**Background**

Our laboratory studies how people lift, straight ahead and with the trunk twisted. We need a cable-driven back exosuit: a powered suit whose cables help the wearer's lower back and hips to straighten. We build it ourselves, two a year, and change it between studies. It is a premium research tool: cost matters less than a short building time and good data.

**Goals**

- Help with a working pull of 200 N on each side, set separately, so that the help can differ in a twisted lift.
- Follow a quick lift: take in or pay out at 0.5 m/s.
- Let the wearer bend the hips to 65 degrees and twist the trunk 30 degrees each way.
- Measure the pull on each side and the posture of the trunk.
- Run for one hour of lifting on its own supply, at a mean draw of about 60 W.

**Constraints**

- The wearer is an adult about 1.78 m tall, in shirt and trousers. The girth at the trunk must let out by 150 mm.
- Worn mass is at most 8 kg.
- Boxes are carried in both hands against the belly, so the belly stays clear.
- The suit takes 600 N of pull on either side without damage.
- Motor power is cut before the pull on either side passes 350 N. The wearer can reach a stop, and help returns only after a deliberate restart.
- Without power the wearer must be free to move.
- Everything that has to be undone to take the suit off comes undone without tools.
- Use is indoors, dry, at room temperature.

The designer's answer:

**What the pull and the stoop ask for**

When the hips are bent, a cable lies about 125 mm from the hip axis. So 200 N gives 200 × 0.125 = 25 N m a side, 50 N m in all.

Rollers and trousers take their share. I allow 30%, so each drive must pull 260 N.

On the right, a 74 degree bend stretches the way from thigh to seat from 99 to 276 mm. That is about 180 mm of cord to pay out. A curving back and a longer trunk take more, so I give 439 mm out and 169 mm in. The cord wound in takes up twist, cord stretch and the give of the cloth.

**Where the weight and the pull sit**

| Choice | Taken | Rejected, and why |
|---|---|---|
| Drives | one winch behind each thigh | Both on the back: at 1.5 kg a side, 290 mm above the hips, they add 3 × 9.81 × 0.29 × sin 65° = 7.7 N m in a stoop, 15% of the help |
| Cord path | each thigh to the opposite shoulder | Same-side cords: unequal pulls mostly bend the trunk sideways and hardly twist it |
| Over the seat | a free-hanging bar with rollers | No bar: the cords cut slantwise across the buttocks. With it they rise from the thighs and cross on the small of the back |
| Gearing | one planetary stage, 7.67:1 | Two such stages, 59:1: 0.5 m/s needs 13,000 rpm, and the wearer has to back-drive both |

**From 22 volts to 260 N**

The cord is 3 mm nylon on a 40 mm grooved drum, which puts its centre at 21.5 mm. One turn holds 135 mm, so the 608 mm of travel is 4.5 turns in a single layer. Over two turns stay on the drum.

- **Torque needed:** 260 N × 0.0215 m = 5.6 N m.
- **Torque available:** 0.8 N m × 7.67 × 0.93 = 5.7 N m rated. The 10 A driver limit gives 6.2 N m, or 288 N at the drum. The rated margin is only 2%.
- **Speed:** 2,160 / 7.67 = 282 rpm, or 0.63 m/s.
- **Teeth:** module 0.6, 7 mm wide, with 18, 51 and 120 teeth. At the current limit each planet takes 0.87 / (3 × 0.0054) = 54 N, about 42 MPa at the root of a sun tooth.
- **Shaft:** carrier and spool shaft are one piece. The drum lies between a 6902 and a 608 bearing, 55 mm apart, so the cord doesn't overhang the gears. With 600 N near mid-span the moment is 8.2 N m. Counting only 9.5 mm of the 12 mm shaft, because of the keyway, that is 98 MPa.

There is no brake. The outer bearing slides in its block, so the printed base's width puts no load on the balls.

**Keeping the cord in its groove and off the wearer**

A keeper surrounds the drum for 280 degrees, 0.8 mm above the cord. A 3 mm turn can't climb out through that gap.

Three acetal rollers lead the cord off each winch. Three more in the hollow bar take it from either side as the legs spread. The fairlead pins span 41 mm. With 600 N at the middle, 600 × 41 / 4 over the section of a 5 mm pin gives about 500 MPa, so they are hardened dowels. In a deep stoop the bar's core gets 570 × 23 / 4 over the same section, about 270 MPa, and its 304 can yield near 210; it must become a hardened rod.

From about 54 degrees of hip bend the right cord touches the trousers. It presses there with 260 / (125.5 × 3) = 0.7 MPa. An arm that holds it off would stick out behind the seat. But a thin cord at that pressure can bruise or chafe the skin, so a padded slide, smooth on the cord's side, must hang from the bar between each cord and the trousers, and fold clear of the rollers when the wearer stands, because bar and winch are then closer together than it is long. Its width, stiffness and folding have to be worked out and tried on the wearer, and its drag must stay within the 30%.

The model that follows has neither this slide and the hardened core nor the fourth rollers, the moved clips, the second sensor and the logic lead's plug named in the last table, and all of them must be in it before it is released.

**Anchoring 200 N on cloth**

Each cord ends in a snap hook on a load cell. The hook is of 6 mm steel bar, with a working load of 120 kg, 1,177 N; a light S-shaped one, at 34 kg or 334 N, would fall 44% short of the 600 N. The cell hangs on a ball joint in a printed shoulder mount, so it feels pull and no bending. Four screws clamp the mount through the shoulder strap to a spreader. A second strap carries pull over the shoulder to the front of the vest.

On the thigh, a bent shell with a foam pad carries the winch. An aluminium plate inside the shell takes its four bolts.

**Pieces made two sets at a time**

No mould pays back at this volume.

| Family | Material | Process | What it asks of the shape |
|---|---|---|---|
| Vest, straps, bindings | nylon cloth and webbing | laser-cut, sewn | flat patterns |
| Pads | foam | laser-cut | flat patterns |
| Stiffeners | polypropylene, 1.5 mm | laser-cut; the back one bent warm | one thickness |
| Thigh shells | ABS, 4 mm | laser-cut, bent warm | bends about parallel lines |
| Mounts, boxes, bar, winch bases, guards | PA12 | powder printing | hollows open for powder; inserts or thread-forming screws |
| Side plates, nut plates | 6061-T6 | laser-cut, drilled in a jig | flat |
| Motor housing, gear cover, spools | 6061-T6, anodised | turned; housing also milled, spools broached | pilots on one axis |
| Ring gear | 7075-T6, hard anodised | turned, wire-cut | teeth open at both ends |
| Sun, planets | 42CrMo4, hardened | turned, hobbed | room for the hob to run out |
| Carrier shaft, planet pins | 42CrMo4 | turned; shaft also milled | journals cut in one chucking |
| Rollers | acetal | turned | plain bores |
| Bearing blocks, planet spacers | 6061-T6 | turned | round |
| Eye lugs | 6061-T6, anodised | milled | reached from two sides and one end |
| Backing plates, grease shields | 5052-H32 | laser-cut | flat |
| Strap anchors; bar core | stainless 304 | laser-cut; sawn | flat; plain rod |
| Case lid | ABS, 3 mm | laser-cut | flat |
| Circuit boards | FR4 | etched, soldered | flat |

Motors, drivers, computer, load cells, bearings, hooks, buckles and battery are bought.

**Power, signals and stopping**

The battery case sits on the breastbone, its lower edge about 200 mm above the hem, so a carried box passes under it. Two driver boxes and the computer ride on the back. Each box stands on 8 mm feet, and the cord passes beneath.

One loom a side carries the phases, encoder and thermistor. It is tied down at both ends and parts at a keyed plug at the hip. An inertial sensor sits at the nape.

The stop button opens the motor relay. The interface board cuts motor power at 300 N on either cell, or when a cell's lead fails. Only the start button restores it. The drivers lower the current from 85 °C at the winding and give none at 100 °C.

**Building, wearing and servicing**

1. Build each winch along its axis: housing, motor, ring and sun gears, then the shaft with its planets and spool, then the outer plate. The shaft's two bearings are pressed on by their inner rings before the shaft goes in, so no pressing force passes through the gears.
2. Bolt the winch to its shell, then glue in the pad.
3. Sew the vest, then screw on the stiff pieces.
4. To wear it, buckle on the thigh units, close the vest, plug in the looms and power leads, and hook up the cords.

The case lid carries no wires, and a thigh strap comes off with two screws from outside.

**Check against the brief**

| Target | Verdict |
|---|---|
| 200 N a side, set separately | Not shown: the 2% in hand on rated torque rests on an assumed loss, and one above about 33% runs the motor over its rating. The loss must be measured, and a stronger motor fitted if it is higher. Heat in a held stoop to be tested |
| 0.5 m/s | Met: 0.63 m/s at 22.2 V, about 0.56 at 19.8 V |
| Hips to 65 degrees | Met for travel; cord pressure on the seat can bruise, and needs the slide |
| Twist of 30 degrees | Met for travel, missed for guidance in one case: near upright, from 15 degrees to the right, the left cord can leave its roller and rub the bar's window unless the bar swings out. Each half of the bar needs a fourth roller at the edge that this cord rubs, because the right cord does the same in a left twist when the right leg stands out instead; its place has to be worked out over the whole twist, and it may make the bar thicker |
| Pull and posture measured | Pull: met, with a 500 N cell a side. Posture: the nape sensor gives the trunk's lean, but can't tell a twist from a turn of the whole body; a second sensor must go on the pelvis |
| One hour at 60 W | To be tested: 60 Wh from a nominal 73 Wh, and the pack is not charged quite full |
| Girth out by 150 mm | Met: 200 mm, 100 from each side's 150 mm tail |
| 8 kg | Met: 6.4 kg planned; a piece-by-piece estimate comes nearer 7 kg. To be weighed |
| Belly clear | Missed in part: nothing bulky sits there, but three rows of flat clips, 8 mm high, cross it. The clips must move along their straps to the flanks, so that only webbing crosses the belly; the straps' tails, the power leads and, on the lowest straps, the looms' keepers lie there already, and a place for each has to be worked out |
| 600 N without damage | By rating, the hook takes 1,177 N and the cell 750 N; cloth, printed pieces and the ball joint, which is pulled along its axis, are to be tested |
| Power cut before 350 N; stop and restart | Set at 300 N; response to be tested. Stop: met, on top of the battery case at the breastbone. Restart: met, by the start button only |
| Free without power | No brake and a low ratio; drag to be tested |
| Off without tools | Met for clips, hooks and plugs; the logic lead under the right arm still needs a plug. The cords stay threaded through the seat bar, so vest and thigh units come off linked |
| Indoors, dry, room temperature | Met: the computer's boards lie open, which dry air allows |
| Short building time | No mould to wait for; hours to be timed on the first suit |

Whether the cuffs creep up the thigh at full pull also needs a test on the wearer.

design.py (build123d, millimetres) builds the pieces and their assembly, and ends with product, the parts list, where each made piece names the folder of its shop programs. Its other words: bodies: what moves as one, the first standing still; joins: how the copies of a body hold; joints: a tree, each at 0 in the pose drawn; couples: gears, screws, belts and cables; cables: drawn only; order: each copy with the way it comes from, and how far; show: about six seconds of the product at work; stands: false if it is held, hung or bolted down; mounted: what a wall, door or bench holds; yearly: how many are made in a year; spec: the ratings, loads, sizes and flows of such a product; drives: what moves each axis; tools: tool points with their payload. Part 1 of 5:

FILE: design.py
"""Cable-driven back exosuit: a vest, two thigh winches and two crossed cords, worn by a dress form.

The wearer faces +y. Right-hand copies come first, then left-hand ones.
"""
import math
from collections import namedtuple

from build123d import *


SIDES = (1, -1)  # right, left
ON_FLOOR = (Align.CENTER, Align.CENTER, Align.MIN)
CLEAR = {2: 2.4, 2.2: 2.6, 2.9: 3.4, 3: 3.4, 4: 4.5, 5: 5.5, 6: 6.6}  # clearance holes by screw
PILOT = {2.2: 1.7, 2.9: 2.3}  # holes for thread-forming screws in nylon
PITCH = {2: 0.4, 3: 0.5, 4: 0.7, 5: 0.8, 6: 1}
SUNK_HEAD = 8.96  # ISO 10642 M4
LEAD_IN, SHAFT_LEAD_IN = 0.5, 0.3

# ---- Vest. Flat patterns have x across the back and y up from the hem.
CLOTH, WEBBING, WEBBING_W = 3, 1.5, 25
HEM_Z, BACK_Y, FRONT_Y = 588, -100, 125  # inner faces of back and front
BACK_H, BACK_HALF, WAIST_HALF, BACK_FLAT = 300, 172, 132, 30
WING_ANGLE, WING_R, YOKE_LEAN = 13, 100, 13
ARMPIT, ARMPIT_RISE = 164, 34
BINDING_W, HEM_W = 18, 22
NECK_LOW, NECK_BINDING_W = 108, 14  # above the yoke's seam
BELT_ROWS, PLAIN_ROWS, LOOP_ROW = (60, 103, 146), (213, 256), 282
ROW_HALF, LOOP_ROW_HALF, LOOP_ROW_W = 136, 120, 22
BUCKLE_GAP, ROW_TAIL, BUCKLE_TURN = 6, 19, 45
BUCKLE_BAR, BUCKLE_SPAN, BUCKLE_L = 3, 16, 30
Clip = namedtuple("Clip", "strap length width high socket span")  # side-release buckles; the span runs from bar to bar
FRONT_CLIP, THIGH_CLIP = Clip(25, 49, 31, 8, 31, 35), Clip(38, 63, 43.5, 8.5, 41, 46)
CLIP_AT, CLIP_LAP, TAIL_HEM = 22, 28, 10  # the front clips from the middle, the webbing sewn back at them, and a tail's folded end
FLAP_TOP, FLAP_TIP, FLAP_RISE = 84, 21, 9
STIFFENER, STIFFENER_HALF, LINING, HEAD_ROOM = 1.5, 118, 5, 8
FRONT_HALF, FRONT_R = 105, 150
STRAP_AT, STRAP_SLOPE, STRAP_W = (93, 28), 26, 105  # shoulder strap's rear end on the yoke
STRAP_RISE, STRAP_TURN, STRAP_R, STRAP_TOP, STRAP_LAP = 95, 73, 35, 68, 75
PATCH_L, YOKE_SLIT, YOKE_SLIT_AT = 66, (28, 3), (36, 59)  # a slit for a lead beside each patch

# ---- Shoulder fittings
SADDLE_W, SADDLE_T, APRON_T, APRON_FROM, SADDLE_FROM, SADDLE_TOP = 120, 8, 4, 67, 86, 40
SADDLE_SCREWS = [(x, y) for x in (10, 30) for y in (-38, 38)]  # on the strap's top
SHOULDER_PAD, SPREADER_T, SADDLE_SKIN = 6, 3, 3
PIVOT_AT, CELL_TILT = (138, 27), -2  # the load cell's pivot along and above the strap; the cell points down the taut cord
PIVOT_BEARING, PIVOT_SPACER = (6, 14, 6, 4, 10), (8, 6)  # GE 6: bore, outside, widths of ball and ring, ball
LUG_L, LUG_BLOCK, LUG_T, LUG_R, LUG_HOLE = 23, 13, 6, 13, 11
CELL_L, CELL_W, CELL_T, CELL_THREAD = 44, 44, 14, 6
HOOD_FROM, HOOD_END, HOOD_ROOM, HOOD_WALL = -37, 4, (56, 22), 3  # from the pivot; the cell swings 9 degrees aside and 6 out
HOOD_NOTCH = (40, 4)
EYE_AT, EYE_TILT, EYE_OUT, EYE_IN, EYE_UP, EYE_INSERT = (144, 2), 25, 24, 14, 14, (7, 12)
D_RING_L, D_RING_IN, D_RING_WIRE, ANCHOR_W = 22, 16, 4, 15
HOOK_L, HOOK_R, HOOK_BAR, HOOK_GATE = 60, 9, 6, 24
HOOK_HANG = {1: (22, 2, 0), -1: (-18, 2, 25)}  # swing, tilt and twist as each hook hangs
PLUGS_AT = {1: ((152, -90, 596), (0, 32, 28)), -1: ((-108, -126, 591), (0, -48, 10))}

# ---- Controller and driver boxes
BOARD_T, HOLE_PITCH = 1.6, 2.54
HOLDER_Y, HOLDER_HALF, HOLDER_WALL, HOLDER_FOOT = 232, 37, 4, 3
HOLDER_SCREWS = [(x, y) for x in (-22, 22) for y in (2.5, -53)]
INTERFACE_SIZE, INTERFACE_AT, INTERFACE_TILT = (64, 102), (32, 55), 11
INTERFACE_HOLES = [(x, y) for x in (-28, 28) for y in (-38, 47)]
INTERFACE_PLUGS = {"left cell": (-27, -12), "right cell": (27, -24), "imu": (-27, 26), "computer": (0, -45), "trip": (27, -6)}
COMPUTER_SIZE, COMPUTER_AT = (56, 85), (-56, 32)  # Raspberry Pi 4 B
COMPUTER_HOLES = [(x, y) for x in (-24.5, 24.5) for y in (39, -19)]  # 58 x 49
BOX_AT, BOX_ROLL, BOX_SIZE, BOX_WALL, BOX_FOOT = (88, 143), 5, (70, 100, 32), 3, 8
BOX_SCREWS = [(22, -19), (-22, -19)]  # x outward; two feet under the box
BOX_EARS, EAR_W, EAR_FOOT = [(30, 84), (39, 20)], 10, 7  # above its outer corner and at its outer side, each beside a row of webbing
EAR_SLEEVE, EAR_NUT_HEAD = (4, 4), (7, 1.5)  # across and long; each ear's screw ends inside a flat sleeve nut, deep in the back pad
DRIVER_SIZE, DRIVER_PLATE = (58, 76), 5
Bushing = namedtuple("Bushing", "hole flats panel head head_t length cord")  # strain relief bushings for flat cord
POWER_BUSHING, LOGIC_BUSHING = Bushing(12.7, 11.4, 2.4, 15.7, 6.6, 16.5, (7.2, 3.8)), Bushing(11.1, 9.9, 1.6, 13.5, 5.2, 12, (7.6, 2.6))
LOOM_D, TIE_W, TIE_T, TIE_BAR, TIE_RISE, BOX_TIE_Y = 11, 3.6, 1.2, 4, 12, -32  # each loom is tied down at both ends
DRIVER_SCREWS = [(x, y) for x in (-22, 22) for y in (18, -32)]
LOOM_PLUG_D, LOOM_PLUG_L, LOOM_PLUG_AT = 18, 52, (50, 56, 12)  # below, ahead of and out from the loom's keeper
NAPE_T, NAPE_BOSS, IMU_Y, ADAPTER_Y = 2.5, 3, 158, 130
COLLAR_HALF, COLLAR_TOP, COLLAR_LAP, COLLAR_SEAMS = 80, 148, 16, (5, 11)  # the band that carries them, and its seams below the neckline
MODULE_SCREWS = 20  # spacing of the two screws in each nape module

# ---- Battery case on the breastbone, above a carried load
CASE_Y, CASE_SIZE, CASE_WALL, CASE_FOOT, LID_T = 268, (150, 138, 46), 2, 2, 3
CASE_SCREWS = [(x, y) for x in (-58, 58) for y in (27, -12)]
LID_SCREWS = [(x, y) for x in (-69.5, 69.5) for y in (63.5, -15.5)] + [(0, -64), (-18, 63.5), (18, 63.5)]
BATTERY_SIZE, BATTERY_Y, BATTERY_PAD = (136, 38, 42), -40, 3
POWER_EXIT, LOGIC_EXIT, CHARGE_SOCKET = (-1, 26), (43, 26), (43, 22)  # up the side wall, and out from the chest
RELAY_SIZE, CONVERTER_SIZE, FUSE_SIZE, STARTER_SIZE, JUNCTION_SIZE = (28, 28, 26), (40, 28, 14), (30, 16, 24), (50, 25, 13), (30, 15.8, 18.3)
RELAY_AT, FUSE_AT, CONVERTER_AT, STARTER_AT = (38, 10), (0, -8), (-42, 46), (-42, 9)
JUNCTION_Y, BATTERY_PLUG_AT = 14, (27, -11, 38)
STOP_X, SWITCH_X, START_X, CONTROLS_Z = 0, -42, 42, 28  # in the top wall, behind the lid's face

# ---- Seat bar
PIN_AT = (106, -130, 476)
BAR_D, BAR_HALF, BAR_DROP, BAR_LEAN = 36, 78, 57, 22
FORK_W, FORK_T, FORK_GAP, FORK_PIN = 28, 18, 10.6, 4
FLANGE_W, FLANGE_AT = 12, 22.5
ROLLER_X, ROLLER_AXIS, WINDOW_BACK, SLIT_W = 60, (2.5, 9), -10.5, 18
CORE_D, CORE_L, BAR_WALL, BELLY_D, BELLY_AT = 5, 166, 3, 34, 6
Roller = namedtuple("Roller", "d length pin pin_l")  # plain rollers on pins
CORD_ROLLER, SIDE_ROLLER = Roller(12, 22, CORE_D, CORE_L), Roller(12, 26, 4, 35)
SIDE_ROLLER_GAP, SIDE_ROLLER_TILT, SIDE_ROLLER_AT = 4, 32, (-3, -12.6)  # along their axes and below, from the cord roller's middle
PIN_BOSS_D, MOUTH_BACK, MOUTH_IN, MOUTH_OUT = 8, -8, 24, 32  # the mouth's flare, inboard and outboard of the cord
ROLLER_PLAY, ROLLER_END_PLAY, ROLLER_ROOM = 0.1, 0.4, 0.7  # on the pin, at each end, and round the rim
LINK_L, LINK_LEAN, LINK_W, LINK_STEM, LINK_T, LINK_BAR = 60, 13, 38, 10, 8, 6
HANGER_LEAN = 23

# ---- Thigh cuff. The cuff's z is the thigh's axis, its -y the back of the thigh.
THIGHS = {1: ((109, -4, 274), -17, 6, -22), -1: ((-145, -9, 288), 7, -2, -9)}  # place, spread, swing, turn
SHELL_T, PAD_T, FACING_T = 4, 8, 1
SHELL_Y, SHELL_FLAT, SHELL_R, SHELL_WRAP, SHELL_TAB = -80, 27, 50, 72, 48
SHELL_LOW, SHELL_HIGH, WINDOW_D, WINDOW_AT = -78, 84, 48, (59, 3)
THIGH_STRAP_W, THIGH_STRAP_Z = 38, {"upper": 52, "lower": -34}
OUTER_ANCHOR, INNER_ANCHOR = {"upper": 16, "lower": 38}, 18  # along the shell's flat tabs
THIGH_DEPTH = {"upper": 116, "lower": 94}
ANCHOR_SIZE, ANCHOR_T, ANCHOR_PITCH, ANCHOR_SLOT, ANCHOR_SLOT_X = (14, 26), 1.5, 16, (9, 2.5), 3
BOSS_AT, BOSS_SIZE, BOSS_SLOPE = (13, -50), (30, 44, 5), 40
BACKING_SIZE, BACKING_T, CLINCH_HOLE, NUT_PLATE_SIZE, NUT_PLATE_T = (52, 140), 2, 6.4, (10, 26), 3

# ---- Winch frame
BASE_HALF, BASE_H, BASE_T, BASE_WEB, RAIL_W = 58, 148, 28, 11, 14
BASE_BOLTS = [(x, z) for x in (-19, 19) for z in (-62, 62)]
PLATE_T, PLATE_EDGE, PLATE_HALF, PLATE_SCREW_Y = 6, -92, 65, -102
OUTER_SCREWS, INNER_SCREWS = (-54, -41, 41, 54), (-54, -41, 0, 41, 54)
AXIS_Y, NOSE_R, SHAFT_HOLE = -160, 24, 14
FAIRLEAD_X, FAIRLEAD_Z, FAIRLEAD_GAP, FAIRLEAD_AHEAD = 16, 73, 3.6, 5  # over the groove with one turn paid out
FAIRLEAD_ROLLER, CROSS_ROLLER_AT, FAIRLEAD_WALL = Roller(14, 40, 5, 50), (0.5, -23.5), 6  # the cross roller's y and z in the fairlead

# ---- Drive. Its z runs along the spool's axis from the inner plate
DRIVE_D, DRIVE_BORE, DRIVE_PCD, REGISTER, REGISTER_PLAY = 94, 80, 87, 2, 0.08
FLOOR_T, HOUSING_L, WAIST_D, WAIST_FROM, WAIST_L = 8, 37, 85, 18, 7
HOUSING_SCREWS, CASE_BOLTS = (69, -69, 200), 6
POCKET_D, POCKET_DEPTH, MAGNET_HOLE, LEAD_GROOVE = 28, 4.5, 15, 10
FLOOR_RECESS = (48, 78)  # inner and outer diameter; as deep as the pocket
LEAD_WINDOW, LEAD_WINDOW_AT, LEAD_SLOT, LEAD_Z = (14, 11), 28.5, (14, 5), 4  # the phase leads' way through the floor
VENT_D, VENTS = 8, [(angle, 12.5) for angle in (-40, -20, 0, 20, 40)] + [(angle, 30.5) for angle in (-40, -20, 20, 40)]  # angle, z
SHIELD_SEAT, SHIELD_PLAY, SHIELD_T, SHIELD_HOLE = 77, 0.2, 1, 9.8
ENCODER_D, ENCODER_T, ENCODER_SCREWS, ENCODER_PLUG = 27, 1, 21, -11.5
MOTOR_D, MOTOR_L, MOTOR_PCD, MOTOR_SHAFT, MOTOR_FLAT, MOTOR_PILOT, MOTOR_HUB = 78, 26, 36, 6, 2.5, 15, 9
MODULE, SUN_Z, PLANET_Z, PLANETS, BACKLASH, GEAR_W = 0.6, 18, 51, 3, 0.07, 7
RING_Z = SUN_Z + 2 * PLANET_Z
RATIO, ORBIT = 1 + RING_Z / SUN_Z, MODULE * (SUN_Z + PLANET_Z) / 2
PLANET_BEARING, MAIN_BEARING, NOSE_BEARING = (5, 16, 5, 8.5), (15, 28, 7, 19.2), (8, 22, 7, 12.5)  # 625, 6902, 608
PLANET_LIP, PLANET_HOLE, BEARING_PRESS, BEARING_SLIDE = 1, 13, 0.01, 0.02
PIN_HEAD_D, PIN_HEAD, PIN_PRESS, SPACER_BORE = 8, 1, 0.02, 5.1
COVER_Z, COVER_T, COVER_DOME_D, COVER_DOME, COVER_HUB_D, COVER_L = HOUSING_L + GEAR_W, 6, 68, 10, 38, 19.5
COVER_ROOM_D, COVER_ROOM, COVER_LIP_D, COVER_LIP, COVER_REGISTER = 60, 7.5, 25, 9, REGISTER + 1
CIRCLIP_GROOVE, CIRCLIP_SLOT, CIRCLIP_T = 29.4, 1.3, 1.2  # DIN 472 28 x 1.2
CARRIER_Z, CARRIER_D, CARRIER_T, SHOULDER_D = COVER_Z + 1, 54, 5, 18.5
BEARING_Z, CIRCLIP_AT = COVER_Z + COVER_LIP, COVER_LIP + MAIN_BEARING[2]
SEAT_D, SHAFT_END, KEY = 12, 144, (4, 4, 20)
SPOOL_Z, SPOOL_NOSE, SPOOL_L = COVER_Z + CIRCLIP_AT, 4.5, 33.5
SPOOL_CORE_D, SPOOL_D, SPOOL_HUB_D, SPOOL_DISH, CORD_D = 40, 43, 22, 12, 3
CORD_R, CORD_PITCH, CORD_TURNS = (SPOOL_CORE_D + CORD_D) / 2, 3.5, 5.5  # the turns on the drum when the wearer stands upright
GROOVE_FLOOR, GROOVE_ANGLE = 2.3, 30  # the cord touches the groove's floor and both flanks
TURNS_IN, TURNS_OUT = 1.25, 3.25  # 608 mm of cord in one layer; the turns in take up a twist and the stretch of cord and suit; over two turns stay on the drum
KEEPER_GAP, KEEPER_FROM, KEEPER_SPAN = 0.8, 60, 280  # over the wound cord, too narrow for a turn to leave its groove
KEY_Z, KEY_DEPTH, KEYWAY_TO = SPOOL_Z + 16, 2.5, 7.8
COLLAR_D, COLLAR_L, COLLAR_SCREW = 22, 12, 6  # DIN 705 A 12
BLOCK_D, BLOCK_L, BLOCK_SCREWS, BLOCK_TURN, BLOCK_CLEAR = 38, 8.5, 30, 75, 4
NOSE_Z = 2 * BASE_HALF - NOSE_BEARING[2] - 1
GUARD_R, GUARD_WALL, GUARD_FROM, GUARD_SPAN, GUARD_FOOT, GUARD_SCREWS = 48, 2, 155, 135, 4, (120, 180, 240)
TERMINAL_SIZE, TERMINAL_AT = (44, 36), (60, 22)  # behind the axis, and along it
TERMINAL_HOLES = [(x, y) for x, y in ((-18, -14), (18, 14))]
TERMINAL_BLOCKS = {"encoder": (-6, 11), "loom": (6, -11)}

HIP_AT, WAIST_Z, WAIST_Y = (0, 0, 450), 560, 10


# ================================================================ Folding flat patterns
# A fold starts at (x, y) of the flat and runs toward heading; a positive angle turns up, radius is the inner one.
Fold = namedtuple("Fold", "x y heading angle radius")
Strip = namedtuple("Strip", "start folds last end")  # its place, its folds, the place of its last flat, and where that begins


def allowance(fold, thick):
    return math.radians(abs(fold.angle)) * (fold.radius + thick / 2)


def fold_frame(fold):
    return Pos(fold.x, fold.y) * Rot(0, 0, fold.heading)


def fold_axis(fold, thick):
    return thick + fold.radius if fold.angle > 0 else -fold.radius


def fold_move(fold, thick):
    """Carries what lies beyond a fold from the flat to its folded place."""
    at, axis = fold_frame(fold), fold_axis(fold, thick)
    return at * Pos(0, 0, axis) * Rot(0, -fold.angle, 0) * Pos(-allowance(fold, thick), 0, -axis) * at.inverse()


def both_ways(*folds):
    """The same folds to the right and to the left of the middle."""
    return [list(folds), [Fold(-f.x, f.y, 180 - f.heading, f.angle, f.radius) for f in folds]]


def band(faces, start, end):
    """What lies of the faces between two values of x."""
    window = Pos((start + end) / 2, 0) * Face.make_rect(end - start, 4000)
    return [piece for face in faces if (common := face.intersect(window)) for piece in common.faces() if piece.area > 1e-4]


def rolled(faces, fold, thick):
    """The part of a pattern that lies in a fold, rolled round the fold's axis, with its edges square to the sheet."""
    length, axis, way = allowance(fold, thick), fold_axis(fold, thick), math.copysign(1, fold.angle)
    zone = band(faces, 0, length)
    box = Compound(zone).bounding_box()
    square = abs(sum(face.area for face in zone) - length * box.size.Y) < 1e-3
    section = Face.make_rect(box.size.Y + (0 if square else 8), thick, Plane((0, box.center().Y, thick / 2), (0, 1, 0), (1, 0, 0)))
    sector = Solid.revolve(section, abs(fold.angle), Axis((0, 0, axis), (0, -way, 0)))
    if square:
        return [sector]
    middle = Pos(0, 0, axis) * Rot(0, -fold.angle / 2, 0)

    def spread(wire, depth):
        def point(p):
            return Vector(depth * math.tan((p.X - length / 2) / (fold.radius + thick / 2)), p.Y, -way * depth)

        edges = []
        for edge in wire.order_edges():
            count = 1 if edge.geom_type == GeomType.LINE and min(abs(v) for v in tuple(edge % 0)[:2]) < 1e-6 else 12
            points = [point(edge @ (k / count)) for k in range(count + 1)]
            edges.append(Edge.make_line(*points) if count == 1 else Edge.make_spline(points, parameters=list(range(count + 1))))
        return middle * Wire(edges)

    def wedge(wire):
        return Solid.make_loft([spread(wire, depth) for depth in (0.6 * fold.radius, fold.radius + thick + 1)], ruled=True)

    solids = []
    for face in band(faces, -0.05 * length, 1.05 * length):
        for solid in sector.intersect(wedge(face.outer_wire())).solids():
            solids += (solid.cut(*map(wedge, face.inner_wires())) if face.inner_wires() else solid).solids()
    return solids


def folded(pattern, chains, thick):
    """A flat pattern of this thickness, folded along each chain of folds from the inside out."""
    faces, solids = pattern.faces(), []
    for chain in chains:
        place, rest = Location(), faces
        for fold in chain:
            frame = fold_frame(fold)
            local = [frame.inverse() * face for face in rest]
            before = [frame * face for face in band(local, -2000, 0)]
            if fold is chain[0]:
                faces = before
            else:
                solids += [place * Solid.extrude(face, (0, 0, thick)) for face in before]
            solids += [place * frame * solid for solid in rolled(local, fold, thick)]
            rest = [frame * face for face in band(local, allowance(fold, thick), 2000)]
            place = place * fold_move(fold, thick)
        solids += [place * Solid.extrude(face, (0, 0, thick)) for face in rest]
    with BuildPart() as piece:
        add(solids + [Solid.extrude(face, (0, 0, thick)) for face in faces])
    return piece.part


def crease(at, onto, radius, thick):
    """The fold that leads a strip from the flat at 'at' into the plane of 'onto'."""
    plane = Plane(at.inverse() * onto)
    normal, way = plane.z_dir, Vector(plane.z_dir.X, plane.z_dir.Y).normalized()
    way = way if way.X > 0 else -way
    angle = -math.copysign(math.degrees(math.acos(normal.Z)), normal.dot(way))
    setback = (radius + thick * (angle > 0)) * math.tan(math.radians(abs(angle) / 2))
    return Fold((normal.dot(plane.origin) / normal.dot(way) - setback) / way.X, 0, math.degrees(math.atan2(way.Y, way.X)), angle, radius)


def strip(at, steps, thick=WEBBING, lead=()):
    """A strap along x. A step is (straight, angle, radius) or (place to land on, radius); the steps of lead end at 'at'."""
    folds, place, run, start = [], Location(), 0, at
    for count, step in enumerate([*lead, *steps], 1):
        fold = crease(start * place, *step, thick) if len(step) == 2 else Fold(run + step[0], 0, 0, step[1], step[2])
        folds.append(fold)
        place, run = place * fold_move(fold, thick), fold.x + allowance(fold, thick) / math.cos(math.radians(fold.heading))
        if count == len(lead):
            start = at * (place * Pos(run, 0)).inverse()
    return Strip(start, folds, start * place, run)


def sewn_eye(tail, bar, angle=20, radius=3, way=1):
    """Steps of a strap's end that goes round a bar and is sewn back on itself."""
    half = math.radians(angle / 2)
    return [(tail, way * angle, radius), (bar / 2 / math.tan(half) - (radius + WEBBING) * math.tan(half) - 0.3, -way * (180 + angle), bar / 2)]


def closing_eye(straight, bar):
    """The same at a strap's far end."""
    (_, *lap), (slope, *turn) = sewn_eye(0, bar)
    return [(straight, *turn), (slope, *lap)]


def free_tail(at, steps, turns, end):
    """Steps of the tail by which a strap is pulled tight. Its end is folded and sewn; it lies outside the strap, for these turns of its folds."""
    lead, run, turn = [], 0, (-180, BUCKLE_BAR / 2)
    for fold, angle in zip(strip(at, steps).folds, turns):
        lead.insert(0, (fold.x - run, *turn))
        run, turn = fold.x + allowance(fold, WEBBING), (-min(angle, fold.angle), fold.radius + WEBBING + BUCKLE_BAR)
    return [*sewn_eye(TAIL_HEM, BUCKLE_BAR, way=-1), (end, *turn), *lead]


def strap_flat(length, width, holes=(), start=0):
    with BuildSketch() as flat:
        with Locations(((start + length) / 2, 0)):
            Rectangle(length - start, width)
        if holes:
            with Locations(*holes):
                Circle(CLEAR[3] / 2, mode=Mode.SUBTRACT)
    return flat.sketch


def opposite(place):
    """The place of the left-hand copy of a piece that is symmetric about its own xz plane."""
    plane = Plane(place)
    return Plane(*(Vector(-v.X, v.Y, v.Z) for v in (plane.origin, plane.x_dir, plane.z_dir))).location


def handed(place):
    return [place, opposite(place)]


def spot(place, x=0, y=0, z=0):
    return (place * Pos(x, y, z)).position


def on_pattern(place, point):
    return tuple(spot(place.inverse(), *point))[:2]


FLIP = Rot(180, 0, 0)

# ================================================================ Places on the vest
BACK = Plane.XZ.offset(-BACK_Y).location * Pos(0, HEM_Z)
YOKE = BACK * Pos(0, BACK_H) * Rot(-YOKE_LEAN, 0, 0)
WING_FOLD = Fold(BACK_FLAT, 0, 0, -WING_ANGLE, WING_R)
ROW_FOLD = WING_FOLD._replace(radius=WING_R + CLOTH)
STIFFENER_FOLD = WING_FOLD._replace(radius=WING_R - STIFFENER)
LINING_FOLD = WING_FOLD._replace(radius=WING_R - STIFFENER - LINING)
WING, YOKE_WING = (panel * fold_move(WING_FOLD, CLOTH) for panel in (BACK, YOKE))
WING_FROM = BACK_FLAT + allowance(WING_FOLD, CLOTH)
ROW_GAIN = allowance(ROW_FOLD, WEBBING) - allowance(WING_FOLD, CLOTH)  # an outer layer is so much longer
BELT_FOLD = Fold(WAIST_HALF + BUCKLE_GAP + ROW_GAIN, 0, 0, -180, BUCKLE_BAR / 2)


def mitre(x):
    """Back and yoke are each cut this much shorter, so that their seam closes as the yoke leans."""
    return (spot(WING, x).Y - BACK_Y) * math.tan(math.radians(YOKE_LEAN / 2))


STRAP_ON_YOKE = Pos(*STRAP_AT) * Rot(0, 0, 90 - STRAP_SLOPE)
SHOULDER = YOKE_WING * Pos(0, 0, CLOTH) * STRAP_ON_YOKE
_across = Plane(SHOULDER).y_dir
CHEST_LEAN = math.degrees(math.atan2(-_across.Y, _across.Z))
_chest = Vector(0, math.cos(math.radians(CHEST_LEAN)), math.sin(math.radians(CHEST_LEAN)))
STRAP_TOP_STEP = (STRAP_RISE, -STRAP_TURN, STRAP_R)
SHOULDER_STRAP = strip(SHOULDER, [STRAP_TOP_STEP, (STRAP_TOP, STRAP_TURN - Plane(SHOULDER).z_dir.get_angle(_chest), 50)], CLOTH)
STRAP_BACK = strip(Location(), [STRAP_TOP_STEP], CLOTH)
STRAP_CREST = STRAP_BACK.last * Pos(STRAP_BACK.end, 0)  # where the strap's level top begins
STRAP_FRONT = SHOULDER_STRAP.last * Pos(SHOULDER_STRAP.end, 0)

FRONT = Plane((0, FRONT_Y, HEM_Z), (0, 0, 1), (0, 1, 0)).location  # x up, y to the right
FRONT_PANEL = strip(FRONT, [(STRAP_FRONT * Pos(0, 0, -CLOTH), FRONT_R)], CLOTH)

SIDE_BUCKLE = WING * Pos(WAIST_HALF + BUCKLE_GAP, 0, CLOTH / 2) * Rot(0, BUCKLE_TURN, 0)
IN_BUCKLE = Pos(BUCKLE_SPAN, 0, -BUCKLE_BAR / 2) * FLIP  # where a strap leaves the buckle's sliding bar
ON_FRONT = FRONT * Pos(0, 0, CLOTH + WEBBING) * FLIP
_flank = [(25, 42, 40), (ON_FRONT, 48)]
_bare = strip(SIDE_BUCKLE * IN_BUCKLE, _flank)
SIDE_STRAP = strip(  # with 150 of tail, so that the vest can be let out by 200 in girth
    SIDE_BUCKLE * IN_BUCKLE, _flank + closing_eye(spot(_bare.last, _bare.end).X - CLIP_AT - FRONT_CLIP.span, BUCKLE_BAR),
    lead=free_tail(SIDE_BUCKLE * IN_BUCKLE, _flank, [42], 92),
)
FRONT_BUCKLE = FRONT * Pos(0, CLIP_AT, CLOTH + WEBBING + BUCKLE_BAR / 2) * Rot(0, 0, 90)
CLIP_TAB = strip(FRONT_BUCKLE * Pos(0, 0, -BUCKLE_BAR / 2) * Rot(0, 180, 0), closing_eye(2 * CLIP_AT, BUCKLE_BAR), lead=sewn_eye(CLIP_AT / 2, BUCKLE_BAR))
FLAP = strip(BACK * Pos(0, 0, CLOTH + FLAP_RISE), [(28, -32, 10), (WING * Pos(0, 0, CLOTH + WEBBING), 10)])

PIVOT = Pos(PIVOT_AT[0], 0, PIVOT_AT[1]) * Rot(0, CELL_TILT, 0)  # on the shoulder; x runs up the load cell
CELL = PIVOT * Pos(-PIVOT_BEARING[2] / 2 - PIVOT_SPACER[1] - CELL_L - LUG_L, 0)  # from the lug's eye
EYE_BOLT = Pos(EYE_AT[0], 0, EYE_AT[1]) * Rot(0, EYE_TILT, 0)
D_RING = EYE_BOLT * Pos(EYE_UP, 0) * Rot(0, STRAP_TURN - EYE_TILT + 10, 0) * Pos((EYE_IN - D_RING_WIRE) / 2, 0)
ANCHOR_STRAP = strip(
    SHOULDER * D_RING * Pos(D_RING_L, 0, -D_RING_WIRE / 2) * FLIP, [(STRAP_FRONT * Pos(0, 0, CLOTH + WEBBING) * FLIP, 55)],
    lead=sewn_eye(25, D_RING_WIRE),
)

BAR = Pos(0, *PIN_AT[1:]) * Rot(-BAR_LEAN, 0, 0) * Pos(0, 0, -BAR_DROP)
LINK = Pos(*PIN_AT) * Rot(-LINK_LEAN, 0, 0)
_hanger = LINK * Pos(0, 0, LINK_L) * Rot(LINK_LEAN - HANGER_LEAN, 0, 0) * Plane((0, LINK_BAR / 2, 0), (0, 0, 1), (0, 1, 0)).location
HANGER = strip(_hanger, [(WING * Pos(0, 0, CLOTH + 2 * WEBBING) * FLIP, 5)], lead=sewn_eye(16, LINK_BAR))
KEEPER = _bare.start * fold_move(_bare.folds[0], WEBBING) * Pos(_bare.folds[0].x + 58, 0) * Rot(0, 0, 90) * FLIP
KEEPER_STRAP = strip(KEEPER * Pos(48, 0, WEBBING) * Rot(0, 180, 0), [], lead=sewn_eye(15, 16, 40, 4))

HOLDER = BACK * Pos(0, HOLDER_Y, CLOTH)
INTERFACE = Pos(0, *INTERFACE_AT) * Rot(-INTERFACE_TILT, 0, 0)
COMPUTER = Pos(0, *COMPUTER_AT)
BOX_ON_BACK = Pos(*BOX_AT) * Rot(0, 0, BOX_ROLL)
BOX_HOLES, EAR_HOLES = ([tuple(spot(BOX_ON_BACK, *p))[:2] for p in places] for places in (BOX_SCREWS, BOX_EARS))
CASE = FRONT_PANEL.last * Pos(CASE_Y, 0, CLOTH) * Rot(0, 0, -90)


# ================================================================ Vest
def back_holes(shorter=0, diameter=CLEAR[2.9]):
    with BuildSketch() as holes:
        with Locations(*[(x, HOLDER_Y + y) for x, y in HOLDER_SCREWS], *[(side * (x - shorter), y) for x, y in BOX_HOLES for side in SIDES]):
            Circle(diameter / 2)
        with Locations(*[(side * (x - shorter), y) for x, y in EAR_HOLES for side in SIDES]):
            Circle(max(diameter, CLEAR[EAR_SLEEVE[0]]) / 2)
    return holes.sketch


def armhole(inset=0):
    """The back's edge from the waist up to the seam."""
    run = (BACK_HALF - WAIST_HALF, ARMPIT_RISE)
    slide = inset * math.hypot(*run) / run[0]
    return [
        (WAIST_HALF, ARMPIT + slide), (BACK_HALF - inset, ARMPIT + slide + run[1] * (1 - inset / run[0])),
        (BACK_HALF - inset, BACK_H - mitre(BACK_HALF - inset)),
    ]


def back_panel_flat():
    seam = BACK_H - mitre(WING_FROM)
    with BuildSketch() as flat:
        with BuildLine():
            Polyline((0, 0), (WAIST_HALF, 0), *armhole(), (WING_FROM, seam), (0, seam))
            mirror(about=Plane.YZ)
        make_face()
        add(back_holes(), mode=Mode.SUBTRACT)
    return flat.sketch


def make_back_panel():
    return folded(back_panel_flat(), both_ways(WING_FOLD), CLOTH)


def yoke_corner(along, across):
    return tuple(spot(STRAP_ON_YOKE, along, across))[:2]


NECK_CORNER, ARM_CORNER = (yoke_corner(STRAP_RISE - 2, side * STRAP_W / 2) for side in SIDES)
NECK_R = (NECK_CORNER[0] ** 2 + (NECK_CORNER[1] - NECK_LOW) ** 2) / (2 * (NECK_CORNER[1] - NECK_LOW))


def yoke_flat():
    seam = mitre(WING_FROM)
    with BuildSketch() as flat:
        with BuildLine():
            Polyline((0, seam), (WING_FROM, seam), (BACK_HALF, mitre(BACK_HALF)), ARM_CORNER, NECK_CORNER, (0, NECK_CORNER[1]))
            mirror(about=Plane.YZ)
        make_face()
        with Locations((0, NECK_LOW + NECK_R)):
            Circle(NECK_R, mode=Mode.SUBTRACT)
        x, y = yoke_corner(*YOKE_SLIT_AT)
        with Locations(*[Pos(side * x, y) * Rot(0, 0, 90 - side * STRAP_SLOPE) for side in SIDES]):
            SlotOverall(*YOKE_SLIT, mode=Mode.SUBTRACT)
    return flat.sketch


def make_yoke():
    return folded(yoke_flat(), both_ways(WING_FOLD), CLOTH)


def neck_binding_flat():
    ends = [yoke_corner(along, STRAP_W / 2 + 0.5) for along in (0, 2 * STRAP_RISE)]
    with BuildSketch() as flat:
        with Locations((0, NECK_LOW + NECK_R)):
            Circle(NECK_R + NECK_BINDING_W)
            Circle(NECK_R, mode=Mode.SUBTRACT)
        Polygon(*ends, *[(-x, y) for x, y in ends[::-1]], align=None, mode=Mode.INTERSECT)
    return flat.sketch


def make_neck_binding():
    return folded(neck_binding_flat(), both_ways(ROW_FOLD), WEBBING)


def armhole_binding_flat():
    with BuildSketch() as flat:
        Polygon(*armhole(), *armhole(BINDING_W)[::-1], align=None)
    return flat.sketch


def make_armhole_binding():
    with BuildPart() as binding:
        extrude(armhole_binding_flat(), WEBBING)
    return binding.part


def yoke_binding_flat():
    inner = BACK_HALF - BINDING_W
    with BuildSketch() as flat:
        Polygon(
            (inner, mitre(inner)), (BACK_HALF, mitre(BACK_HALF)), yoke_corner(STRAP_RISE - 4, -STRAP_W / 2 - 0.5),
            yoke_corner(STRAP_RISE / 3, -STRAP_W / 2 - 0.5), align=None,
        )
    return flat.sketch


def make_yoke_binding():
    with BuildPart() as binding:
        extrude(yoke_binding_flat(), WEBBING)
    return binding.part


def row_flat(half, width):
    return strap_flat(half, width, start=-half)


def hem_band_flat():
    return row_flat(WAIST_HALF, HEM_W)


def make_hem_band():
    return folded(hem_band_flat(), both_ways(ROW_FOLD), WEBBING)


def webbing_row_flat():
    return row_flat(ROW_HALF, WEBBING_W)


def make_webbing_row():
    return folded(webbing_row_flat(), both_ways(ROW_FOLD), WEBBING)


def loop_row_flat():
    return row_flat(LOOP_ROW_HALF, LOOP_ROW_W)


def make_loop_row():
    return folded(loop_row_flat(), both_ways(ROW_FOLD), WEBBING)


def belt_row_flat():
    return row_flat(BELT_FOLD.x + allowance(BELT_FOLD, WEBBING) + ROW_TAIL, WEBBING_W)


def make_belt_row():
    """Crosses the back, goes round a buckle at each end and is sewn down inside."""
    return folded(belt_row_flat(), both_ways(ROW_FOLD, BELT_FOLD), WEBBING)


def lumbar_flap_flat():
    low, high, end = BELT_ROWS[0] - WEBBING_W / 2, BELT_ROWS[0] + WEBBING_W / 2, FLAP.end + 14
    with BuildSketch() as flat:
        with BuildLine():
            Polyline((0, FLAP_TIP), (FLAP.end + 2, low), (end, low), (end, high), (FLAP.end + 2, FLAP_TOP), (0, FLAP_TOP))
            mirror(about=Plane.YZ)
        make_face()
    return flat.sketch


def make_lumbar_flap():
    """Bridges the small of the back; the two cords cross under it."""
    return folded(lumbar_flap_flat(), both_ways(*FLAP.folds), WEBBING)


def back_layer(fold, thick, hole):
    """A layer inside the back, behind the holder and the two boxes."""
    shorter = allowance(WING_FOLD, CLOTH) - allowance(fold, thick)
    with BuildSketch() as flat:
        with BuildLine():
            wing = [(STIFFENER_HALF, 108), (STIFFENER_HALF, 159), (WAIST_HALF, 159), (WAIST_HALF, 174), (STIFFENER_HALF, 238), (103, 238), (92, 212)]
            Polyline((0, 108), *[(x - shorter, y) for x, y in wing], (BACK_FLAT - 2, 250), (0, 250))
            mirror(about=Plane.YZ)
        make_face()
        fillet(flat.vertices().filter_by(lambda v: abs(v.X) > WING_FROM), 5)
        add(back_holes(shorter, hole), mode=Mode.SUBTRACT)
    return flat.sketch


def back_stiffener_flat():
    return back_layer(STIFFENER_FOLD, STIFFENER, CLEAR[2.9])


def back_pad_flat():
    return back_layer(LINING_FOLD, LINING, HEAD_ROOM)


def make_back_pad():
    """Keeps the screws' heads off the wearer."""
    return folded(back_pad_flat(), both_ways(LINING_FOLD), LINING)


def make_back_stiffener():
    return folded(back_stiffener_flat(), both_ways(STIFFENER_FOLD), STIFFENER)


def shoulder_strap_flat():
    with BuildSketch() as flat:
        Rectangle(SHOULDER_STRAP.end + STRAP_LAP, STRAP_W, align=(Align.MIN, Align.CENTER))
        with Locations(*[(STRAP_BACK.end + x, y) for x, y in SADDLE_SCREWS]):
            Circle(CLEAR[4] / 2, mode=Mode.SUBTRACT)
    return flat.sketch


def make_shoulder_strap():
    return folded(shoulder_strap_flat(), [SHOULDER_STRAP.folds], CLOTH)


def loop_patch_flat():
    return strap_flat(PATCH_L, STRAP_W)


def make_loop_patch():
    with BuildPart() as patch:
        extrude(loop_patch_flat(), WEBBING)
    return patch.part


def shoulder_pad_flat():
    with BuildSketch() as flat:
        with Locations((STRAP_TOP / 2, 0)):
            RectangleRounded(STRAP_TOP, STRAP_W, 6)
    return flat.sketch


def make_shoulder_pad():
    with BuildPart() as pad:
        extrude(shoulder_pad_flat(), SHOULDER_PAD)
    return pad.part


def make_shoulder_spreader():
    """Clamps the strap to the mount; the screws' heads lie sunk in it, over the pad."""
    with BuildPart() as spreader:
        extrude(shoulder_pad_flat(), SPREADER_T)
        with BuildSketch(Plane.XY.offset(SPREADER_T)):  # pockets toward the strap
            with Locations((STRAP_TOP / 2, 0)):
                with GridLocations(STRAP_TOP / 2 - 2, 30, 2, 2):
                    RectangleRounded(STRAP_TOP / 2 - 6, 26, 4)
        extrude(amount=-SPREADER_T / 2, mode=Mode.SUBTRACT)
        with Locations(*[Pos(x, y, 0) * FLIP for x, y in SADDLE_SCREWS]):
            CounterSinkHole(CLEAR[4] / 2, SUNK_HEAD / 2, SPREADER_T, 90)
    return spreader.part


def front_panel_flat():
    outer, inner, throat = (
        on_pattern(FRONT_PANEL.last, spot(STRAP_FRONT, along, across))
        for along, across in ((2, -STRAP_W / 2), (2, STRAP_W / 2), (STRAP_LAP - 10, STRAP_W / 2))
    )
    with BuildSketch() as flat:
        with BuildLine():
            Polyline(
                (0, 0), (0, FRONT_HALF), (ARMPIT + 10, FRONT_HALF), (FRONT_PANEL.folds[0].x - 10, 135), (FRONT_PANEL.end + 10, 135), outer,
                inner, throat, (throat[0], 0),
            )
            mirror(about=Plane.XZ)
        make_face()
        with Locations(*[(CASE_Y + y, x) for x, y in CASE_SCREWS]):
            Circle(CLEAR[2.9] / 2, mode=Mode.SUBTRACT)
    return flat.sketch


def make_front_panel():
    return folded(front_panel_flat(), [FRONT_PANEL.folds], CLOTH)


def front_layer(hole):
    with BuildSketch() as flat:
        with Locations((0, 14)):
            RectangleRounded(136, 72, 10)
        with Locations(*CASE_SCREWS):
            Circle(hole / 2, mode=Mode.SUBTRACT)
    return flat.sketch


def make_chest_pad():
    with BuildPart() as pad:
        extrude(front_layer(HEAD_ROOM), LINING)
    return pad.part


def make_front_stiffener():
    with BuildPart() as stiffener:
        extrude(front_layer(CLEAR[2.9]), STIFFENER)
    return stiffener.part


def side_strap_flat():
    return strap_flat(SIDE_STRAP.end + CLIP_LAP, WEBBING_W)


def make_side_strap():
    """Set for the wearer at its ladder lock, and parted at its clip on the front."""
    return folded(side_strap_flat(), [SIDE_STRAP.folds], WEBBING)


def clip_tab_flat():
    return strap_flat(CLIP_TAB.end + CLIP_TAB.folds[0].x, WEBBING_W)


def make_clip_tab():
    """Goes round a clip's bar at each end, and is sewn down across the middle of the front."""
    return folded(clip_tab_flat(), [CLIP_TAB.folds], WEBBING)


def anchor_strap_flat():
    return strap_flat(ANCHOR_STRAP.end + 35, ANCHOR_W)


def make_anchor_strap():
    """Takes the load cell's pull over the shoulder to the front of the vest."""
    return folded(anchor_strap_flat(), [ANCHOR_STRAP.folds], WEBBING)


def hanger_strap_flat():
    return strap_flat(HANGER.end + 17, WEBBING_W)


def hanger_folds(side):
    return [[fold._replace(heading=side * fold.heading) for fold in HANGER.folds]]


def make_hanger_strap_right():
    return folded(hanger_strap_flat(), hanger_folds(1), WEBBING)


def make_hanger_strap_left():
    return folded(hanger_strap_flat(), hanger_folds(-1), WEBBING)


def loom_keeper_flat():
    return strap_flat(KEEPER_STRAP.end + 60, THIGH_STRAP_W)


def make_loom_keeper():
    return folded(loom_keeper_flat(), [KEEPER_STRAP.folds], WEBBING)


# ================================================================ Thigh cuff
CUFFS = {side: Pos(*at) * Rot(0, spread, 0) * Rot(swing, 0, 0) * Rot(0, 0, turn) for side, (at, spread, swing, turn) in THIGHS.items()}
WINCHES = {side: CUFFS[side] * Rot(0, 90 - 90 * side, 0) for side in SIDES}  # the left one is turned over
SHELL = Plane.XZ.offset(-SHELL_Y).location
SHELL_FOLD = Fold(SHELL_FLAT, 0, 0, -SHELL_WRAP, SHELL_R)
PAD_FOLD, FACING_FOLD = (SHELL_FOLD._replace(radius=SHELL_R - inside) for inside in (PAD_T, PAD_T + FACING_T))
TAB_FROM = SHELL_FLAT + allowance(SHELL_FOLD, SHELL_T)
OUTER_TAB = SHELL * fold_move(SHELL_FOLD, SHELL_T) * Pos(TAB_FROM, 0, SHELL_T)  # x along the tab, z out of it
INNER_TAB = opposite(OUTER_TAB)
TAB_BAR = Pos(SHELL_TAB + 7, 0, WEBBING + BUCKLE_BAR / 2)
THIGH_BUCKLE = INNER_TAB * TAB_BAR * Rot(0, 30, 0)
BUCKLE_TAB = strip(INNER_TAB * TAB_BAR * Pos(0, 0, -BUCKLE_BAR / 2) * Rot(0, 180, 0), [], lead=sewn_eye(12, BUCKLE_BAR))


def thigh_strap(level):
    """From the buckle inside the thigh, round its front, to the shell's outer tab; its tail is 200 long."""
    front = Plane((0, THIGH_DEPTH[level], 0), (1, 0, 0), (0, -1, 0)).location
    start, flank = THIGH_BUCKLE * Pos(THIGH_CLIP.span - BUCKLE_SPAN, 0) * IN_BUCKLE, opposite(THIGH_BUCKLE * IN_BUCKLE)
    steps = [(front, THIGH_DEPTH[level] - 54), (flank, THIGH_DEPTH[level] - 54), (OUTER_TAB * Pos(0, 0, WEBBING) * FLIP, 15)]
    return strip(start, steps, lead=free_tail(start, steps, [90, 18], 4))


THIGH_STRAPS = {level: thigh_strap(level) for level in THIGH_STRAP_Z}


def screw_pair(x=0, y=0):
    return [(x, y + way * ANCHOR_PITCH / 2) for way in SIDES]


def shell_outline(tab_from, inset=0):
    """The cuff's outline: scooped under the seat, waisted between the straps."""
    edge, low, high = tab_from + SHELL_TAB - inset, SHELL_LOW + inset, SHELL_HIGH - inset
    with BuildSketch() as outline:
        with BuildLine():
            Polyline(
                (0, low), (edge, low), (edge, -14), (edge - 6, 12), (edge, 34), (edge, high + 4), (tab_from + 4, high + 4),
                (SHELL_FLAT - 2, high - 6), (0, high - 6),
            )
            mirror(about=Plane.YZ)
        make_face()
        corners = outline.vertices().filter_by(lambda v: abs(v.X) > tab_from + 10)
        fillet(corners.filter_by(lambda v: v.Y < low + 1), 26)
        fillet(outline.vertices().filter_by(lambda v: abs(v.X) > tab_from + 10 and v.Y > -20), 12)
    return outline.sketch


def cuff_screws(side, tab_from):
    straps = [p for level, z in THIGH_STRAP_Z.items() for x in (tab_from + OUTER_ANCHOR[level], -tab_from - INNER_ANCHOR) for p in screw_pair(side * x, z)]
    return straps + screw_pair(side * (tab_from + BOSS_AT[0]), BOSS_AT[1])


def thigh_shell_flat(side):
    with BuildSketch() as flat:
        add(shell_outline(TAB_FROM))
        with Locations(*[(way * WINDOW_AT[0], WINDOW_AT[1]) for way in SIDES]):
            Circle(WINDOW_D / 2, mode=Mode.SUBTRACT)
        with Locations(*BASE_BOLTS):
            Circle(CLEAR[5] / 2, mode=Mode.SUBTRACT)
        with Locations(*cuff_screws(side, TAB_FROM)):
            Circle(CLEAR[3] / 2, mode=Mode.SUBTRACT)
    return flat.sketch


def make_thigh_shell_right():
    return folded(thigh_shell_flat(1), both_ways(SHELL_FOLD), SHELL_T)


def make_thigh_shell_left():
    return folded(thigh_shell_flat(-1), both_ways(SHELL_FOLD), SHELL_T)


def thigh_pad_flat():
    with BuildSketch() as flat:
        add(shell_outline(SHELL_FLAT + allowance(PAD_FOLD, PAD_T), 1))
        with Locations(*BASE_BOLTS):  # room for the clinch nuts
            Circle(5, mode=Mode.SUBTRACT)
    return flat.sketch


def make_thigh_pad():
    return folded(thigh_pad_flat(), both_ways(PAD_FOLD), PAD_T)


def pad_facing_flat():
    return shell_outline(SHELL_FLAT + allowance(FACING_FOLD, FACING_T), 1)


def make_pad_facing():
    return folded(pad_facing_flat(), both_ways(FACING_FOLD), FACING_T)


def thigh_strap_flat(level):
    at = on_pattern(THIGH_STRAPS[level].last, spot(OUTER_TAB, OUTER_ANCHOR[level]))[0]
    return strap_flat(at + ANCHOR_SIZE[0] / 2 + 2, THIGH_STRAP_W, screw_pair(at))


def make_upper_thigh_strap():
    return folded(thigh_strap_flat("upper"), [THIGH_STRAPS["upper"].folds], WEBBING)


def make_lower_thigh_strap():
    return folded(thigh_strap_flat("lower"), [THIGH_STRAPS["lower"].folds], WEBBING)


def buckle_tab_flat():
    at = on_pattern(BUCKLE_TAB.last, spot(INNER_TAB, INNER_ANCHOR))[0]
    return strap_flat(at + ANCHOR_SIZE[0] / 2 + 2, THIGH_STRAP_W, screw_pair(at))


def make_buckle_tab():
    return folded(buckle_tab_flat(), [BUCKLE_TAB.folds], WEBBING)


def strap_anchor_flat():
    with BuildSketch() as flat:
        RectangleRounded(*ANCHOR_SIZE, 2)
        with Locations(*screw_pair()):
            Circle(CLEAR[3] / 2, mode=Mode.SUBTRACT)
        with Locations((ANCHOR_SLOT_X, 0)):
            SlotOverall(*ANCHOR_SLOT, rotation=90, mode=Mode.SUBTRACT)
    return flat.sketch


def make_strap_anchor():
    with BuildPart() as anchor:
        extrude(strap_anchor_flat(), ANCHOR_T)
    return anchor.part


def nut_plate_outline():
    with BuildSketch() as flat:
        RectangleRounded(*NUT_PLATE_SIZE, 4)
    return flat.sketch


def make_nut_plate():
    """Lies inside the shell, under the pad; a strap comes off with two screws from outside."""
    with BuildPart() as plate:
        extrude(nut_plate_outline(), NUT_PLATE_T)
        with Locations(*screw_pair()):
            Hole(3 / 2)
    return plate.part


def make_shell_boss():
    """The raised pad at the shell's lower outer corner; its flanks slope out into the shell."""
    with BuildPart() as boss:
        with BuildSketch():
            RectangleRounded(*BOSS_SIZE[:2], 11)
        extrude(amount=BOSS_SIZE[2], taper=BOSS_SLOPE)
        fillet(boss.edges().group_by(Axis.Z)[-1], 4)
        with Locations(*[(x, y, BOSS_SIZE[2]) for x, y in screw_pair()]):
            CounterBoreHole(CLEAR[3] / 2, 3.2, BOSS_SIZE[2] - WEBBING - ANCHOR_T)
    return boss.part


def backing_plate_outline():
    with BuildSketch() as flat:
        RectangleRounded(*BACKING_SIZE, 6)
        with GridLocations(0, 56, 1, 2):
            RectangleRounded(32, 46, 6, mode=Mode.SUBTRACT)
    return flat.sketch


def make_backing_plate():
    with BuildPart() as plate:
        extrude(backing_plate_outline(), BACKING_T)
        with Locations(*BASE_BOLTS):
            Hole(CLINCH_HOLE / 2)
    return plate.part


# ================================================================ Winch frame
DRIVE = Plane.YZ.location * Pos(AXIS_Y, 0, -BASE_HALF)  # in the winch
BASE_FRONT = SHELL_Y - SHELL_T
INSERT_D, INSERT_L = 5, 8


def polar(radius, angle):
    return radius * math.cos(math.radians(angle)), radius * math.sin(math.radians(angle))


def circle_of(diameter, count, start=0):
    return [polar(diameter / 2, start + k * 360 / count) for k in range(count)]


MOTOR_HOLES = circle_of(MOTOR_PCD, 4, 45)
CASE_HOLES = circle_of(DRIVE_PCD, CASE_BOLTS)

HOUSING_HOLES = [polar(DRIVE_PCD / 2, angle) for angle in HOUSING_SCREWS]
HOUSING_TAPS = HOUSING_HOLES + [polar(DRIVE_PCD / 2, -HOUSING_SCREWS[2])]  # a fourth hole serves the other leg
ENCODER_HOLES = circle_of(ENCODER_SCREWS, 2, 90)
BLOCK_HOLES = circle_of(BLOCK_SCREWS, 2, BLOCK_TURN)
PIN_HOLES = circle_of(2 * ORBIT, PLANETS)


FAIRLEAD = Pos(FAIRLEAD_X, AXIS_Y + CORD_R, FAIRLEAD_Z)  # between its rollers; z runs up the cord
# Two side rollers lie along y, and the cord leans along them. A cross roller under them turns it forward; it holds the cord 8 mm behind
# the drum's tangent, so that the cord stays on it when it leans backward too.
FAIRLEAD_AXES = [Pos(way * (FAIRLEAD_ROLLER.d + FAIRLEAD_GAP) / 2, FAIRLEAD_AHEAD) * Rot(-90, 0, 0) for way in SIDES]
CROSS_AXIS = Pos(0, *CROSS_ROLLER_AT) * Rot(0, 90, 0)


def fairlead_frame():
    """A closed frame on two cheeks. The side rollers' pins go into blind holes from behind, the cross roller's from the outer side."""
    size, wall, (cross_y, cross_z) = FAIRLEAD_ROLLER, FAIRLEAD_WALL, CROSS_ROLLER_AT
    half, root = size.length / 2 + ROLLER_END_PLAY, BASE_FRONT - BASE_WEB - FAIRLEAD.position.Y
    out, rear = size.length / 2 + wall + 1, FAIRLEAD_AHEAD - size.length / 2 - 1.5 * wall
    with BuildPart(mode=Mode.PRIVATE) as frame:
        with BuildSketch(Plane(FAIRLEAD * Plane.YZ.location)):
            Polygon((root + 6, cross_z), (root + 6, 0), (FAIRLEAD_AHEAD + out, wall), (rear, wall), (rear, -wall), (cross_y - wall, cross_z), align=None)
            with Locations(CROSS_ROLLER_AT):
                Circle(wall)
        extrude(amount=2 * half, both=True)
        with BuildSketch(Plane(FAIRLEAD)) as plan:
            with Locations((0, rear)):
                Rectangle(2 * out, root + 6 - rear, align=(Align.CENTER, Align.MIN))
            fillet(plan.vertices().group_by(Axis.Y)[0], 2 * wall)
            Polygon((out, cross_y + wall), (out + 2, root + BASE_WEB - BASE_T), (out + 2, root), (out, root), align=None)  # the outer cheek grows into the rail
            with Locations((0, FAIRLEAD_AHEAD)):
                RectangleRounded(2 * size.d + FAIRLEAD_GAP + 5, 2 * half, 2.5, mode=Mode.SUBTRACT)
        extrude(amount=-2 * cross_z, both=True, mode=Mode.INTERSECT)
        with Locations(FAIRLEAD * Pos(0, 0, -wall)):  # only the two cheeks reach down
            Box(2 * half, 2 * root, -2 * cross_z, align=(Align.CENTER, Align.CENTER, Align.MAX), mode=Mode.SUBTRACT)
        with Locations(*[FAIRLEAD * axis * Pos(0, 0, -wall) for axis in FAIRLEAD_AXES], FAIRLEAD * CROSS_AXIS * Pos(0, 0, wall)):
            Cylinder(size.pin / 2 + 0.1, size.pin_l + 2 * wall, mode=Mode.SUBTRACT)
    return frame.part


def make_winch_base_right():
    """Two rails for the side plates on a ribbed web that lies on the shell, and a frame whose three rollers lead the cord into the drum's groove."""
    with BuildPart() as base:
        with BuildSketch(Plane.YZ.offset(-BASE_HALF)) as side_view:
            with Locations((BASE_FRONT - BASE_T / 2, 0)):
                Rectangle(BASE_T, BASE_H)
            fillet(side_view.vertices().group_by(Axis.X)[0], 13)
        extrude(amount=2 * BASE_HALF)
        with Locations((0, BASE_FRONT - BASE_WEB - BASE_T / 2, 0)):
            Box(2 * (BASE_HALF - RAIL_W), BASE_T, BASE_H, mode=Mode.SUBTRACT)
        fillet(base.edges().filter_by(Axis.Z).filter_by(lambda e: abs(e.center().Y - BASE_FRONT + BASE_WEB) < 0.01), 6)
        with BuildSketch(Plane.XZ.offset(-BASE_FRONT)):  # windows between the ribs; the bar under the fairlead is the wider one
            with Locations((0, -6)):
                with GridLocations(39, 32, 2, 3):
                    RectangleRounded(35, 28, 5)
        extrude(amount=BASE_WEB, mode=Mode.SUBTRACT)
        with BuildSketch(Plane.XZ.offset(-BASE_FRONT)):  # pockets beside the lower bolts
            for x, wide in ((-34.5, 15), (0, 22), (34.5, 15)):
                with Locations((x, -63)):
                    RectangleRounded(wide, 16, 3)
        extrude(amount=BASE_WEB - 2.5, mode=Mode.SUBTRACT)
        add(fairlead_frame())
        with BuildSketch(Plane.XZ.offset(-BASE_FRONT)):  # the rails are hollow toward the thigh
            with GridLocations(2 * BASE_HALF - RAIL_W, 44, 2, 3):
                RectangleRounded(RAIL_W - 5, 41, 2)
        extrude(amount=BASE_WEB + 1, mode=Mode.SUBTRACT)
        with BuildSketch(Plane.XZ.offset(-BASE_FRONT + BASE_WEB)):  # and deeper between the inserts
            with GridLocations(2 * BASE_HALF - RAIL_W, OUTER_SCREWS[2], 2, 2):
                RectangleRounded(RAIL_W - 5, 28, 2)
        extrude(amount=BASE_T - BASE_WEB - 2.5, mode=Mode.SUBTRACT)
        with BuildSketch(Plane.XZ.offset(-BASE_FRONT)):
            with Locations(*BASE_BOLTS):
                Circle(CLEAR[5] / 2)
        extrude(amount=BASE_WEB, mode=Mode.SUBTRACT)
        with BuildSketch(Plane.XZ.offset(-BASE_FRONT + BASE_WEB)):  # way for the bolts, their washers and the key
            with Locations(*BASE_BOLTS):
                Circle(5.5)
        extrude(amount=BASE_FRONT - AXIS_Y, mode=Mode.SUBTRACT)
        for side, screws in ((1, OUTER_SCREWS), (-1, INNER_SCREWS)):
            with BuildSketch(Plane.YZ.offset(side * BASE_HALF)):
                with Locations(*[(PLATE_SCREW_Y, z) for z in screws]):
                    Circle(INSERT_D / 2)
            extrude(amount=-side * (INSERT_L + 3), mode=Mode.SUBTRACT)
    return base.part


def make_winch_base_left():
    with BuildPart() as base:
        add(make_winch_base_right().mirror(Plane.XY))
    return base.part


PLATE_FOOT = PLATE_EDGE - AXIS_Y  # the plates' origin is the spool's axis
OUTER_PLATE_HOLES = [(PLATE_SCREW_Y - AXIS_Y, z) for z in OUTER_SCREWS]
INNER_PLATE_HOLES = [(PLATE_SCREW_Y - AXIS_Y, z) for z in INNER_SCREWS] + MOTOR_HOLES + HOUSING_HOLES


def outer_plate_outline():
    with BuildSketch() as outline:
        Polygon((PLATE_FOOT, -PLATE_HALF), (PLATE_FOOT, PLATE_HALF), (42, PLATE_HALF), (4, NOSE_R - 2), (4, 2 - NOSE_R), (42, -PLATE_HALF), align=None)
        Circle(NOSE_R)
        fillet(outline.vertices().filter_by(lambda v: v.X > 0), 8)
        Circle(SHAFT_HOLE / 2, mode=Mode.SUBTRACT)
    return outline.sketch


def make_outer_plate():
    with BuildPart() as plate:
        extrude(outer_plate_outline(), PLATE_T)
        with Locations(*OUTER_PLATE_HOLES):
            Hole(CLEAR[4] / 2)
        with Locations(*BLOCK_HOLES):  # wide, so that the block centres itself on the shaft before it is screwed tight
            Hole(BLOCK_CLEAR / 2)
    return plate.part


def inner_plate_outline():
    """Three ears carry the motor housing."""
    with BuildSketch() as outline:
        Polygon(
            (PLATE_FOOT, -PLATE_HALF), (PLATE_FOOT, PLATE_HALF), (43, PLATE_HALF), (-2, 47), (7, 37), (0, 25), (-24, 23), (-28, 2),
            (-51, -10), (-44, -27), (-22, -22), (-1, -25), (-1, -43), (42, -PLATE_HALF), align=None,
        )
        fillet(outline.vertices().filter_by(lambda v: v.X > 40), 8)
        fillet(outline.vertices().filter_by(lambda v: v.X < 10), 3)
    return outline.sketch


def make_inner_plate():
    with BuildPart() as plate:
        extrude(inner_plate_outline(), PLATE_T)
        with Locations(*INNER_PLATE_HOLES):
            Hole(CLEAR[4] / 2)
    return plate.part


# ================================================================ Drive
HOUSING_TAP, CASE_TAP = 11, 9  # depth of the drilled holes is three pitches more


def revolved(*points):
    """Turns a half section (radius, z) about z, in the part that is being built."""
    with BuildSketch(Plane.XZ) as section:
        Polygon(*points, align=None)
    revolve(section.sketch, Axis.Z)


def blind_holes(places, z, diameter, depth, way=1):
    """Holes from the face at z, to the depth of their full diameter; way is the direction into the piece."""
    with Locations(*[Pos(x, y, z) * Rot(90 - 90 * way, 0, 0) for x, y in places]):
        Cylinder(diameter / 2, depth, align=ON_FLOOR, mode=Mode.SUBTRACT)
